Our rigging customers hang lamps from whatever is on site: beams, shelves, door edges. We need a hand-tightened C-clamp with two lamp pins on its back, so that a lamp can be fixed without drilling or tools.

1. Grip anything from thin shelf up to a 4-inch (101.6 mm) beam, at least 45 mm in from its edge.
2. Give a working clamping force of 4.5 kN, with a factor of 1.5 before any part takes a lasting bend. An ordinary hand force of 100 N should give at least 3 kN.
3. Survive a strong user's 180 N on the handle, and stay tight when the hand is removed.
4. Seat on faces up to 10° out of parallel, without scouring them during tightening.
5. Both pins lie in the clamp's plane: one square to the screw, the other leaning 35 to 55° away from the handle end.
6. The pins take standard 5/8-inch lamp sockets, so they must finish at 15.7 to 16.0 mm. Sockets are up to 70 mm deep. Their thumb screws bear 10 to 28 mm below the pin's top, and must not let the lamp slip off if they work loose. A 3 mm safety clip passes through near the top.
7. Carry an 8 kg lamp on either pin, its weight acting 250 mm from the pin's foot, whichever way it leans.
8. Weigh no more than 1.3 kg. Riggers carry several at once.
9. Work outdoors in rain, with dry storage between jobs. No part may come off and get lost.
10. We expect to sell 2,000 a year.

The maker is a general metalworking firm with machining, sheet work, welding and assembly. Its regional suppliers offer castings, forgings, pressings, extrusions, mouldings, cold-formed parts, heat treatment and the usual coatings.

# The design

**What the clamp has to survive**

Three loads matter: the clamping force, the hand that makes it, and the lamp. I rate the jaws at 5.07 kN, a little over the 4.5 kN asked. For the hand I take 200 N, and for the lamp 100 N at 250 mm, which puts 25 N m on a pin's foot.

The hand turns out to be the hardest of the three. A screw clamp has no force limiter, so an oiled thread and a strong user can go well past the rating. I therefore choose the screw first and let it set the load on the frame.

**The screw and the hand**

A wing head with 30 mm of lever would give 3 N m from 100 N, too little for 3 kN. I use a sliding bar instead: centred for spinning, pulled out for tightening. With knob centres 82 mm apart, the far knob stands 73 mm from the screw's axis, so 200 N gives 14.6 N m.

The thread is Tr 14 x 3. At a friction of 0.15, thread and pad together take about 1.9 N m per kilonewton, so 100 N gives 3.8 kN. The 200 N hand gives 7.6 kN, or about 10.2 kN if oil brings friction down to 0.10.

A 4 mm pitch would close faster, but its lead angle of 6.1° is more than the oiled friction angle of 5.9°, so only friction at the pad would keep it from unwinding. At 3 mm the lead angle is 4.4°. A Tr 12 x 3 screw also loses. Its 8.5 mm core, standing 108 mm out of the boss with a free end, buckles at 11 kN, which is just what the same hand gives it when oiled. The 10.5 mm core of my thread bears 25 kN.

The screw is C45, turned from bar. It ends in a 10 mm ball on a 7 mm neck. The neck is its smallest section: 5,070 N / 38.5 mm² = 132 MPa. The ball has to pass the 11 mm bore of the nut, because the screw goes in from outside.

A bare screw end would grind into the work, so a loose pad sits on the ball. Its 22 mm face has more friction radius than the ball, so the face stands still while the ball turns. The pad is S355, soft enough for its rim to be crimped behind the ball. It tilts 12° each way.

The handle is a 6 mm rod of 23MnB4, hardened between its knobs. At 200 N the mouth of the cross hole sees 200 N x 67 mm = 13.4 N m, or 630 MPa in a 21.2 mm³ section. I expect it to start bending at about 16 N m at the screw. That is a thin margin, but it makes the handle bend before the frame does.

**A frame that spreads**

The force acts 57.5 mm from the inside of the spine and about 73 mm from its neutral axis, so it bends the spine with 370 N m. I shape the section for that: an inner flange 19 mm wide, a 5 mm web and a 13 mm outer bead. It has about 286 mm² and 37,000 mm⁴, which gives near 170 MPa in tension inside and much the same in compression outside. A flat plate of equal weight and depth would be 8.3 mm thick and see about 250 MPa, and would still need a boss and an anvil welded on.

The throat corners are worse than the straight spine. I estimate 335 MPa there at the rated force and up to 675 MPa under the oiled 200 N hand, to be confirmed by proof loading. Weldable ductile irons yield near 300 MPa, and an untreated S355 forging has almost nothing in hand. So the frame is 23MnB4, drop forged, then quenched and tempered to about 32 HRC. From that hardness I expect a yield near 850 MPa, reached at about 12.9 kN. The corners stay solid, with radii of 9 and 11 mm in the throat.

At 2,000 a year a pair of dies is reasonable. The dies part on the mid-plane, so the sides get at least 5° of draft, the panels slope at 20° and the junctions are blended. The anvil, boss ends and pin seats get up to 2.5 mm of stock and are milled. The boss is forged solid, then drilled and tapped directly. It holds about 27 mm of full thread.

**Pins on a narrow back**

Forging the pins with the frame would leave a parting line along a sliding diameter, and the lopsided frame would have to swing in a lathe to clean it. Pins screwed in could unscrew when a lamp hangs off to one side. I turn them from S235 bar and weld them on.

The pin is 15.8 mm across, and the frame's edge is only 13 mm thick. Each foot therefore gets a flat 24 mm seat, wide enough for a 4 mm fillet all round. A 9.9 mm spigot in a 10 mm hole centres the pin for tacking.

At the foot, 25 N m gives 65 MPa in the pin and about 45 MPa in the weld. The knurled neck is the pin's weakest section. If it carried the whole moment at its lower end, 100 N x 194.5 mm on a 12.3 mm core would give 106 MPa, still under half of yield.

One pin stands over the middle of the throat. The other sits on the corner above the anvil, 47° away.

**Putting it together**

1. Push both pins into their seats with the clip holes across the frame; preheat, tack and weld.
2. Quench and temper the weldment as one, so that no hard zone stays beside the welds. Mask the thread and paint.
3. Run the oiled screw in from outside, ball first.
4. Put the pad on the ball and crimp its rim.
5. Pass the handle through the head and upset its plain end into the second knob.

There are no bought parts. The screw and pad are blackened and oiled, and the handle is zinc plated.

**What it will and won't hold**

- *Opening:* met. The jaws close to zero and open to 106 mm. In the last few millimetres before the open stop, beyond 4 inches, thread engagement falls to 24 mm.
- *Reach:* met. The throat is 57.5 mm deep, and a square-edged beam flat on the anvil goes in 52 mm before it meets the corner radius, against the 45 mm asked.
- *4.5 kN with a factor of 1.5:* met by calculation, to be proof loaded. That is 6.75 kN. The frame yields at about 12.9 kN and the handle bends above 8 kN. The sharp thread roots should yield locally from about 9 kN.
- *3 kN from 100 N:* met, 3.8 kN at a friction of 0.15.
- *180 N hand:* the handle holds by calculation, with the thin margin above: 13.2 N m against about 16 N m. With an oiled thread this hand reaches about 9 kN, where the thread roots begin to yield. Whether repeated tightening cracks them, so that they need a radius, is to be worked out and then tested.
- *Staying tight:* met by the lead angle, 4.4° against an oiled friction angle of 5.9°; vibration is to be tested.
- *Uneven faces:* met for seating, 12° for the 10° asked. Such faces also push the screw sideways. At 10° the push is 0.18 of the clamping force, more than a friction of 0.15 holds, so the pad can creep and bend the screw. The creep, and the stress in a core standing up to 108 mm out of the boss, are to be worked out before release; then that at full force, and scouring, are to be tested.
- *Pin directions:* met, square and 47°, the latter within 35 to 55°.
- *Sockets:* met. The pins project 86.5 mm, 82.5 mm of it clear of the weld, for sockets up to 70 mm deep. Paint should bring them to about 15.88 mm, inside the 15.7 to 16.0 mm allowed; that is to be gauged after heat treatment and painting. The neck runs from 8.5 to 31 mm below the top, past both ends of the thumb screws' 10 to 28 mm, its upper shoulder catches a loose thumb screw, and the clip hole is 4 mm for a 3 mm clip.
- *8 kg lamp in the clamp's plane:* met. It puts up to 31 N m on the jaws (78.5 N x 400 mm, from the angled pin on the thickest beam), and the anvil tips at 5,070 N x 14 mm = 71 N m, or 53 N m after only a 100 N hand.
- *8 kg lamp across the plane:* missed. Only friction stops the clamp turning about its screw, and on painted steel it slips at about 11 N m. It bears only 2 kg this way, which asks 7 N m; 8 kg asks 27 N m (78.5 N x 342.5 mm), and a lamp that swings down can hurt someone. The cause is a small anvil and a pad that spins; a thin shelf, pressed only in the middle, slips sooner still. The anvil needs two stops, set wide apart across the plane and at least 45 mm behind the screw's axis, to bear on the work's edge; their spread is to be worked out and twist-tested on painted steel, and they may use up the 0.12 kg in hand.
- *Mass:* to be weighed again once anvil and screw have their stops. As drawn it is about 1.18 kg, of which the frame is 0.75 kg. I was aiming for 1 kg.
- *Rain:* to be tested. The blackened screw depends on its oil.
- *No loose parts:* missed. The pad is safe while the screw is spun back by hand, but not under a hard pull. Its chamfer stops in the boss when the screw is run back. That stop is only as strong as the crimped rim, so it suits spinning, not wrenching. The screw needs a stop of its own, fitted once it is through the boss, that meets the boss before the pad does. The throat must grow a few millimetres to make room, as the thread now ends about 3 mm inside the boss at full opening. The screw must grow with it, or the jaws no longer close to zero: when they are shut, its thread already runs out at the boss's mouth. The stop's form and its strength against a 200 N hand are to be worked out, and from them the throat's growth; then it is to be tested under a hard pull.

The model that follows doesn't yet have the anvil's edge stops, or the screw's own stop with the longer throat and screw that it needs. Both hold up the clamp's release: the anvil's keep a lamp from swinging down, the screw's keeps the pad from dropping off.

design.py (build123d, millimetres) builds the pieces and their assembly, and ends with product, the parts list, where each made piece names the folder of its shop programs. Its other words: bodies: what moves as one, the first standing still; joins: how the copies of a body hold; joints: a tree, each at 0 in the pose drawn; holds_by: the pair that keeps a setting, or hand, or load; stops: copies that meet at the end of a range; order: each copy with the way it comes from, and how far; show: about six seconds of the product at work; stands: false if it is held, hung or bolted down; mounted: what a wall, door or bench holds; set: formed after fitting; posed: set so for the photo, and falls to its stop; carries: the load of its use; yearly: how many are made in a year; spec: the ratings, loads, sizes and flows of such a product; turn: leaves its place by turning; lead: screwed in along its way.

FILE: design.py
"""4-inch grip C-clamp with two welded 5/8-inch baby pins."""
from math import atan, degrees, pi, radians, sin, sqrt, tan

from build123d import *


# Thread: Tr 14 x 3 to ISO 2904, right hand, self-locking; the play comes off the screw's flanks
THREAD_D, PITCH, THREAD_ANGLE, GROOVE_H = 14, 3, 30, 2
ROOT_D, ROOT_W = 10.5, 1.05

# Frame, a drop forging: x runs along the screw from the boss's inner face, y toward the spine; z = 0 is the parting
DRAFT, EDGE_R, BLEND_R = 5, 4.5, 2
BODY_T, WEB_T = 13, 5
STOCK = 2.5  # on each milled face, at the parting
# Its outer edge, from the boss over the spine to the tip behind the anvil
HEEL, SHOULDER, CROWN, KNEE, BACK, TOE = (-28, 0), (-32.5, 87), (54, 92), (136, 87), (148.5, 43), (127.5, -15)
SHOULDER_R, KNEE_R, TOE_R = 35, 38, 6
THROAT, THROAT_HEAD_R, THROAT_END_R = 57.5, 9, 11  # depth from the screw's axis, and corner radii
THROAT_FOOT, THROAT_HEAD, THROAT_END = -6, -0.5, 118  # x of the leaning boss arm at both ends, and of the anvil arm
FLANGE_W, FLANGE_T, FLANGE_SLOPE, FLANGE_R = 19, 7, 10, 1.5
PANEL_SLOPE, PANEL_LIP_R, PANEL_FLOOR_R = 20, 2.5, 3
SPINE_PANEL = [(-2.5, 83), (-2.5, 60), (120.5, 60), (120.5, 81.5), (54, 85.5)]  # four corners and a bulge
ANVIL_PANEL = [(140.5, 58.5), (120.5, 58.5), (120.5, 1), (131.5, 1), (141, 30)]
BOSS_PANEL = [(-21.5, 7), (-6, 7), (-3, 59.5), (-24, 59.5)]
SPINE_PANEL_R, ARM_PANEL_R, PANEL_TIP_R = 11, 9.5, 4
BOSS_D, BOSS_L, BOSS_NOSE_D, BOSS_NOSE_L = 25, 30, 21, 16
MOUTH_D = 18  # the countersink clears the screw's run-out when the frame springs on thin work
STOP_D = 15.5  # the countersink on the jaw's side, where the pad seats at full opening
ANVIL_X, ANVIL_Y, ANVIL_L, ANVIL_W, ANVIL_R = 116.5, -2, 32, 27, 3
ANVIL_BEVEL = (2.5, 3.8)  # its back thins toward the edges
UPRIGHT_AT, ANGLED_AT, PIN_ANGLE = (58.5, 92.5), (137, 78), 47
SEATS = [Location(UPRIGHT_AT, (-90, 0, 0)), Location(ANGLED_AT, (-90, PIN_ANGLE, 0))]
JAW_FACES = [Location((-BOSS_L, 0), (-90, -90, 0)), Location((0, 0), (-90, 90, 0)), Location((ANVIL_X, ANVIL_Y), (-90, -90, 0))]

# Baby pin: the standard 5/8-inch lighting stud; z runs from its shoulder
PIN_D, PIN_L, PIN_TIP = 15.8, 86.5, 1.2  # its paint brings it to 5/8 inch
PIN_HEAD_L, NECK_D, NECK_L = 8.5, 12.5, 22.5
KNURL_TEETH, KNURL_ROWS, KNURL_H, KNURL_FILL = 32, 21, 0.3, 0.95
SAFETY_D, SAFETY_MOUTH_D, SAFETY_AT = 4, 5, 4

# Pin joint: the pin's shoulder stands on a flat seat, and a fillet weld runs all round it
WELD_LEG = 4  # the bead itself is not drawn
SEAT_D, SEAT_R = round(PIN_D + 2 * WELD_LEG), 6  # the spine swells to give the whole bead a land
PILOT_D, PILOT_DEPTH = 10, 5
SPIGOT_D, SPIGOT_L, SPIGOT_TIP = PILOT_D - 0.1, PILOT_DEPTH - 0.5, 0.5  # it centres the pin and holds it for tacking

# Screw: z runs from the end of its head
HEAD_D, HEAD_L, HEAD_CHAMFER, RUN_OUT = 12.3, 21, 1, 2 * PITCH
CROSS_D, CROSS_AT = 6.5, 12
SHANK_L, SHANK_END_D, SHANK_CHAMFER = 161, 10.2, 1
BALL_D, BALL_AT, STEM_D = 10, 166, 7

# Swivel pad: z runs from the centre of the ball
PAD_D, PAD_FACE, PAD_RIM, PAD_EDGE = 22, 8, 2.5, 0.5
PAD_BACK, PAD_WAIST_D, PAD_WAIST_AT = -3, 15, -0.5
CRIMP_D, CRIMP_W, CRIMP_DEPTH = 12.5, 1.5, 1  # the ring that a split die sinks into its back
SOCKET_D, LIP_D, DRILL_POINT, PAD_TILT = 10.2, 8.6, 118, 12
SOCKET_APEX = BALL_D / 2 / sin(radians(DRILL_POINT / 2))

# Handle: hardened between its knobs; z runs from the centre of the knob that is upset after fitting
ROD_D, KNOB_D, KNOB_END, KNOB_SPAN = 6, 8.5, 2.5, 82

TURNS_OUT, DROOP = 20, 32


def drafted(profile, z0, z1, angle=DRAFT):
    """A slab with the profile's outline at z0 that narrows toward z1."""
    with BuildPart() as slab:
        with BuildSketch(Plane.XY.offset(z0)):
            add(profile)
        extrude(amount=z1 - z0)
        draft(slab.faces().filter_by(Plane.XY, reverse=True), Plane.XY.offset(z0), angle if z1 > z0 else -angle)
    return slab.part


def edges_at(builder, z):
    return builder.edges().filter_by_position(Axis.Z, z - 0.001, z + 0.001)


def creases(builder):
    """Where the last feature meets the rest, above the parting."""
    return builder.edges(Select.NEW).filter_by(lambda e: e.center().Z > 0.1)


def groove_turn(root, fall=0):
    """One turn of the screw's groove, whose floor starts at the radius root and sinks by fall."""
    mouth = ROOT_W / 2 + GROOVE_H * tan(radians(THREAD_ANGLE / 2))
    with BuildPart() as groove:
        with BuildLine():
            Helix(PITCH, PITCH, root, cone_angle=-degrees(atan(fall / PITCH)))
        with BuildSketch(Plane.XZ):
            Polygon((root, -ROOT_W / 2), (root + GROOVE_H, -mouth), (root + GROOVE_H, mouth), (root, ROOT_W / 2), align=None)
        sweep(is_frenet=True)
    return groove.part


def make_frame(machined=True):
    with BuildSketch() as outline:
        with BuildLine():
            Polyline(TOE, (THROAT_END / 2, TOE[1]), (THROAT_END / 2, 0), HEEL, SHOULDER)
            ThreePointArc(SHOULDER, CROWN, KNEE)
            ThreePointArc(KNEE, BACK, TOE)
        make_face()
        for corner, radius in (SHOULDER, SHOULDER_R), (KNEE, KNEE_R), (TOE, TOE_R):
            fillet(outline.vertices().sort_by_distance(corner)[0], radius)
    with BuildSketch() as throat:
        Polygon((THROAT_FOOT, -ANVIL_L), (THROAT_END, -ANVIL_L), (THROAT_END, THROAT), (THROAT_HEAD, THROAT), align=None)
        for x, radius in (THROAT_HEAD, THROAT_HEAD_R), (THROAT_END, THROAT_END_R):
            fillet(throat.vertices().sort_by_distance((x, THROAT))[0], radius)
    with BuildSketch() as flange:
        offset(throat.sketch, FLANGE_T)
    with BuildSketch() as beyond_arms:
        with Locations((0, 0), (THROAT_END, ANVIL_Y - ANVIL_L / 2)):
            Rectangle(THROAT_END, 2 * ANVIL_L, align=(Align.CENTER, Align.MAX))
    with BuildSketch() as panels:
        for *corners, bulge in SPINE_PANEL, ANVIL_PANEL:
            with BuildLine():
                Polyline(corners)
                ThreePointArc(corners[-1], bulge, corners[0])
            make_face()
        Polygon(BOSS_PANEL, align=None)
        for corners, radius in ((SPINE_PANEL[:4], SPINE_PANEL_R), (ANVIL_PANEL[:2] + BOSS_PANEL[2:], ARM_PANEL_R),
                                (ANVIL_PANEL[2:4] + BOSS_PANEL[:2], PANEL_TIP_R)):
            fillet([panels.vertices().sort_by_distance(corner)[0] for corner in corners], radius)

    with BuildPart() as anvil:
        with Locations((ANVIL_X - STOCK, ANVIL_Y)):
            Box(THROAT_END + FLANGE_T - ANVIL_X + STOCK, ANVIL_L, ANVIL_W / 2, align=(Align.MIN, Align.CENTER, Align.MIN))
        draft(anvil.faces().filter_by(Axis.Y), Plane.XY, DRAFT)
        draft(anvil.faces().sort_by(Axis.X)[-1], Plane.XY, FLANGE_SLOPE)
        top = anvil.faces().sort_by(Axis.Z)[-1]
        chamfer(top.edges().sort_by(Axis.X)[-1], *ANVIL_BEVEL, reference=top)
        fillet(edges_at(anvil, ANVIL_W / 2).filter_by(Axis.X), ANVIL_R)
    with BuildPart() as seat:
        with BuildSketch(Plane.XZ) as cap:
            with Locations((0, -SEAT_R)):
                Rectangle(SEAT_D / 2, SEAT_R + STOCK, align=Align.MIN)
            fillet(cap.vertices().sort_by_distance((SEAT_D / 2, -SEAT_R))[0], SEAT_R)
        revolve(revolution_arc=-180)

    with BuildPart() as frame:
        # Body with its round outer bead and three sunk panels
        add(drafted(outline.sketch, 0, BODY_T / 2))
        fillet(edges_at(frame, BODY_T / 2), EDGE_R)
        for panel in panels.faces():
            add(drafted(panel, BODY_T / 2, WEB_T / 2, PANEL_SLOPE), mode=Mode.SUBTRACT)
        fillet(frame.faces().sort_by(Axis.Z)[-1].inner_wires().edges(), PANEL_LIP_R)
        fillet(edges_at(frame, WEB_T / 2), PANEL_FLOOR_R)
        # Inner flange round the throat, ending in the anvil
        add(drafted(flange.sketch, 0, FLANGE_W / 2, FLANGE_SLOPE))
        fillet(creases(frame), BLEND_R)
        for opening in throat, beyond_arms:
            add(drafted(opening.sketch, 0, FLANGE_W, -DRAFT), mode=Mode.SUBTRACT)
        fillet(edges_at(frame, FLANGE_W / 2).filter_by(lambda e: e.length > FLANGE_T), FLANGE_R)
        add(anvil)
        # A seat for each pin
        with Locations(SEATS):
            add(seat)
        fillet(creases(frame), BLEND_R)
        # Boss, narrowing toward the jaw and blended into its arm
        with BuildSketch():
            with BuildLine():
                barrel = Polyline((STOCK, -BOSS_NOSE_D / 2), (STOCK, 0), (-BOSS_L - STOCK, 0), (-BOSS_L - STOCK, -BOSS_D / 2),
                                  (-BOSS_NOSE_L, -BOSS_D / 2))
                TangentArc(barrel @ 1, barrel @ 0, tangent=(1, 0))
            make_face()
        revolve(axis=Axis.X, revolution_arc=-180)
        fillet(creases(frame), BLEND_R)
        # Seats, boss ends and anvil are milled flat; on the forging their stock has draft
        stock = Location() if machined else Location((0, 0, STOCK), (DRAFT, 0, 0))
        with Locations([face * stock for face in SEATS + JAW_FACES]):
            Box(ANVIL_L + STOCK, ANVIL_W + STOCK, 2 * STOCK, align=(Align.CENTER, Align.CENTER, Align.MIN), mode=Mode.SUBTRACT)
        mirror(about=Plane.XY)  # the back is like the front
        if machined:
            with Locations(SEATS):
                Hole(PILOT_D / 2, PILOT_DEPTH)
            # The boss itself is tapped Tr 14 x 3
            with Locations(JAW_FACES[0]):
                CounterSinkHole(THREAD_D / 2, MOUTH_D / 2, BOSS_L, 90)
            with Locations(JAW_FACES[1]):
                CounterSinkHole(THREAD_D / 2, STOP_D / 2, PITCH, 90)
    return frame.part


def make_baby_pin():
    r, step, top = PIN_D / 2, (PIN_D - NECK_D) / 2, PIN_L - PIN_HEAD_L
    core = NECK_D / 2 - KNURL_H / 3  # knurling sinks the neck and raises the diamonds
    across, row = pi * core / KNURL_TEETH, NECK_L / (KNURL_ROWS + 1)
    with BuildPart() as diamond:
        with BuildSketch(Plane.YZ.offset(core - KNURL_H / 6)):
            Polygon((across, 0), (0, row), (-across, 0), (0, -row), align=None)
            scale(by=KNURL_FILL)
        loft([*diamond.pending_faces, Vertex(core + KNURL_H, 0, 0)])
    with BuildPart() as pin:
        with BuildSketch(Plane.XZ):
            Polygon((0, -SPIGOT_L), (SPIGOT_D / 2 - SPIGOT_TIP, -SPIGOT_L), (SPIGOT_D / 2, SPIGOT_TIP - SPIGOT_L),
                    (SPIGOT_D / 2, 0), (r, 0), (r, top - NECK_L - step), (core, top - NECK_L),
                    (core, top), (r, top + step), (r, PIN_L - PIN_TIP), (r - PIN_TIP, PIN_L), (0, PIN_L), align=None)
        revolve()
        with Locations([Location((0, -side * r, PIN_L - SAFETY_AT), (side * 90, 0, 0)) for side in (1, -1)]):
            CounterSinkHole(SAFETY_D / 2, SAFETY_MOUTH_D / 2, r, 90)
        # Diamond knurl, for the thumb screw of the lamp's socket
        with Locations([Location((0, 0, top - k * row), k * 180 / KNURL_TEETH) for k in range(1, KNURL_ROWS + 1)]):
            with PolarLocations(0, KNURL_TEETH):
                add(diamond)
    return pin.part


def make_screw():
    with BuildPart() as screw:
        # Plain head, shank, and a ball that passes through the tapped boss
        with BuildSketch(Plane.XZ):
            Polygon((0, 0), (HEAD_D / 2 - HEAD_CHAMFER, 0), (HEAD_D / 2, HEAD_CHAMFER), (HEAD_D / 2, HEAD_L),
                    (THREAD_D / 2, HEAD_L + RUN_OUT), (THREAD_D / 2, SHANK_L - SHANK_CHAMFER),
                    (SHANK_END_D / 2, SHANK_L), (STEM_D / 2, SHANK_L), (STEM_D / 2, BALL_AT), (0, BALL_AT), align=None)
        revolve()
        with Locations((0, 0, BALL_AT)):
            Sphere(BALL_D / 2)
        with Locations(Location((0, 0, CROSS_AT), (90, 0, 0))):
            Hole(CROSS_D / 2)
        # The thread's groove, which fades into the head over two turns
        fall = (HEAD_D - ROOT_D) / 4
        for turn in range(2):
            with Locations((0, 0, HEAD_L + turn * PITCH)):
                add(groove_turn(HEAD_D / 2 - turn * fall, fall), mode=Mode.SUBTRACT)
        with Locations([(0, 0, z) for z in range(HEAD_L + RUN_OUT, SHANK_L + 1, PITCH)]):
            add(groove_turn(ROOT_D / 2), mode=Mode.SUBTRACT)
    return screw.part


def make_swivel_pad(crimped=True):
    r, waist = SOCKET_D / 2, PAD_WAIST_D / 2
    with BuildPart() as pad:
        with BuildSketch(Plane.XZ):
            with BuildLine():
                rest = Polyline((PAD_D / 2, PAD_FACE - PAD_RIM), (PAD_D / 2, PAD_FACE - PAD_EDGE), (PAD_D / 2 - PAD_EDGE, PAD_FACE),
                                (0, PAD_FACE), (0, SOCKET_APEX), (r, SOCKET_APEX - r / tan(radians(DRILL_POINT / 2))),
                                (r, PAD_BACK), (waist - PAD_EDGE, PAD_BACK), (waist, PAD_BACK + PAD_EDGE), (waist, PAD_WAIST_AT))
                TangentArc(rest @ 1, rest @ 0, tangent=(0, 1))
            make_face()
            if crimped:  # the socket's rim is closed behind the ball and leaves it free
                with BuildLine():
                    lip = Polyline((LIP_D / 2, -sqrt(SOCKET_D**2 - LIP_D**2) / 2), (LIP_D / 2, PAD_BACK), (r, PAD_BACK), (r, 0))
                    RadiusArc(lip @ 1, lip @ 0, r)
                make_face()
                with Locations((CRIMP_D / 2, PAD_BACK)):
                    Polygon((0, 0), (0, CRIMP_DEPTH), (-CRIMP_W, 0), align=None, mode=Mode.SUBTRACT)
        revolve()
    return pad.part


def make_handle():
    with BuildPart() as handle:
        with Locations((0, 0, 0), (0, 0, KNOB_SPAN)):
            Sphere(KNOB_D / 2)
        with Locations((0, 0, KNOB_SPAN / 2)):
            Cylinder(ROD_D / 2, KNOB_SPAN)
            Cylinder(KNOB_D, KNOB_SPAN + 2 * KNOB_END, mode=Mode.INTERSECT)
    return handle.part


KNOB_SEAT = HEAD_D / 2 + sqrt(KNOB_D**2 - CROSS_D**2) / 2  # from the screw's axis to a knob that sits in the cross hole
AXIS_Z = (KNOB_SPAN - KNOB_SEAT) * sin(radians(DROOP)) + KNOB_D / 2
SCREW_X = -BOSS_L - PITCH * (TURNS_OUT - DROOP / 360)
BALL_X = SCREW_X + BALL_AT

if __name__ == "__main__":
    upright = Location((0, 0, AXIS_Z), (90, 0, 0))
    spindle = Location((SCREW_X, 0, AXIS_Z), (0, 90, DROOP))
    pin = make_baby_pin()
    assembly = Compound(children=[
        upright * make_frame(),  # Frame-1
        *[upright * seat * pin for seat in SEATS],  # Baby pin
        spindle * make_screw(),  # Screw-1
        spindle * Location((0, 0, BALL_AT)) * make_swivel_pad(),  # Swivel pad-1
        spindle * Location((0, KNOB_SEAT, CROSS_AT), (90, 0, 0)) * make_handle(),  # Handle-1
    ])

ALONG_HANDLE = Vector(0, 1, 0).rotate(Axis.X, DROOP)
SLIDE = KNOB_SPAN - 2 * KNOB_SEAT
# Open, the pad's chamfer seats in the boss's countersink, with the jaws 106 apart
OPEN = -360 * (BALL_X + PAD_BACK + PAD_EDGE + (STOP_D - PAD_WAIST_D) / 2) / PITCH
SHUT = 360 * (ANVIL_X - BALL_X - PAD_FACE) / PITCH  # its face meets the anvil
CLAMP_N, HAND_N = 5070, 200  # rated force; a hand's full force, which gives up to twice that when oiled and leaves the frame elastic
LAMP_N, LAMP_ARM = 100, 250  # a lamp whose weight acts in the frame's plane, and its arm from the weld
ACROSS_N = 20  # the heaviest lamp across that plane, where only friction holds: on painted steel the jaws twist at 11 N m
UPRIGHT = Vector(0, 0, 1)
ANGLED = UPRIGHT.rotate(Axis.Y, PIN_ANGLE)
PINS = [(f"Baby pin-{k}", Vector(x, 0, AXIS_Z + y), way) for k, (x, y), way in ((1, UPRIGHT_AT, UPRIGHT), (2, ANGLED_AT, ANGLED))]
product = {
    "name": "4-inch grip C-clamp with two baby pins",
    "yearly": 2000,
    "pieces": {
        # Weldable boron steel, quenched and tempered with its pins on
        "Frame": {"folder": "frame", "material": "bolt steel 23MnB4", "finish": "dark grey paint",
                  "threads": [{"male": False, "d": THREAD_D, "pitch": PITCH, "from": [-BOSS_L, 0, 0], "to": [0, 0, 0]}]},
        "Baby pin": {"folder": "baby_pin", "material": "mild steel S235", "finish": "dark grey paint"},
        "Screw": {"folder": "screw", "material": "steel C45", "finish": "blackened steel",
                  "threads": [{"male": True, "d": THREAD_D, "pitch": PITCH, "from": [0, 0, HEAD_L + RUN_OUT], "to": [0, 0, SHANK_L]}]},
        "Swivel pad": {"folder": "swivel_pad", "material": "structural steel S355", "finish": "blackened steel", "set": True},
        "Handle": {"folder": "handle", "material": "bolt steel 23MnB4", "finish": "zinc steel", "set": True},
    },
    "bodies": {"frame": ["Frame-1", "Baby pin-1", "Baby pin-2"], "screw": ["Screw-1"], "pad": ["Swivel pad-1"], "handle": ["Handle-1"]},
    # MIG fillet welds, steel to steel: each is stronger in bending than its pin
    "joins": [["Baby pin-1", "Frame-1", "weld"], ["Baby pin-2", "Frame-1", "weld"]],
    "joints": [
        # Friction in the thread and at the ball keeps the setting
        {"name": "screw", "type": "screw", "on": "frame", "moves": "screw", "at": [-BOSS_L / 2, 0, AXIS_Z], "axis": [1, 0, 0],
         "pitch": PITCH, "range": [OPEN, SHUT]},
        # The pad is crimped loosely on the ball: it droops to its stop until the work squares it
        {"name": "swivel", "type": "ball", "on": "screw", "moves": "pad", "at": [BALL_X, 0, AXIS_Z], "axis": [1, 0, 0],
         "range": {"tilt": [-PAD_TILT, PAD_TILT], "lean": [-PAD_TILT, PAD_TILT], "turn": [-180, 180]}, "holds_by": "load", "posed": True},
        # The handle slides and spins freely in the cross hole, and falls against one of its knobs
        {"name": "handle", "type": "turn-slide", "on": "screw", "moves": "handle", "at": [SCREW_X + CROSS_AT, 0, AXIS_Z],
         "axis": ALONG_HANDLE, "range": [0, SLIDE], "holds_by": "hand"},
    ],
    "stops": [*({"joint": "screw", "at": at, "between": ["Swivel pad-1", "Frame-1"]} for at in (OPEN, SHUT)),
              *({"joint": "handle.slide", "at": at, "between": ["Handle-1", "Screw-1"]} for at in (0, SLIDE))],
    "order": [
        {"put": ["Frame-1"]},
        {"put": ["Baby pin-1"], "from": UPRIGHT, "travel": 20},
        {"put": ["Baby pin-2"], "from": ANGLED, "travel": 20},  # then the weldment is heat treated and painted, its thread masked
        {"put": ["Screw-1"], "from": [-1, 0, 0], "travel": BOSS_L + BALL_X + BALL_D, "lead": PITCH, "at": [0, 0, AXIS_Z]},
        {"put": ["Swivel pad-1"], "from": [1, 0, 0], "travel": 15},  # then its rim is crimped
        {"put": ["Handle-1"], "from": -ALONG_HANDLE, "travel": 30},  # plain end first, which is then upset
    ],
    "show": [
        {"move": {"handle.slide": SLIDE / 2}, "seconds": 0.5},
        {"move": {"screw": OPEN / 2}, "seconds": 1.8},
        {"move": {"swivel.tilt": PAD_TILT}, "seconds": 0.3},
        {"move": {"swivel.tilt": 0}, "seconds": 0.3},
        {"move": {"screw": SHUT - 120}, "seconds": 2.8},
        {"move": {"handle.slide": SLIDE}, "seconds": 0.4},
        {"move": {"screw": SHUT}, "seconds": 0.6},
    ],
    "stands": False,
    "mounted": ["Frame-1"],  # nothing is bolted: anvil and pad hold it on a beam by friction
    "carries": [{"on": [copy], "newtons": LAMP_N} for copy, *_ in PINS],
    "spec": {
        "grams": 1000,
        "work": [{"drive": "screw", "by": "hand", "out": "screw", "travel": 102, "newtons": CLAMP_N}],
        "loads": [
            {"on": "Swivel pad-1", "newtons": CLAMP_N, "way": [-1, 0, 0], "at": [BALL_X + PAD_FACE, 0, AXIS_Z]},
            {"joint": "screw", "newton_metres": round(HAND_N * (KNOB_SPAN - KNOB_SEAT) / 1000, 1)},
            # In the frame's plane, the lamp's greatest moment on the weld, as a force square to the pin's tip
            *({"on": copy, "newtons": round(LAMP_N * LAMP_ARM / PIN_L), "way": way.rotate(Axis.Y, 90), "at": root + way * PIN_L}
              for copy, root, way in PINS),
            *({"on": copy, "newtons": ACROSS_N, "way": [0, 1, 0], "at": root + way * LAMP_ARM} for copy, root, way in PINS),
        ],
    },
}
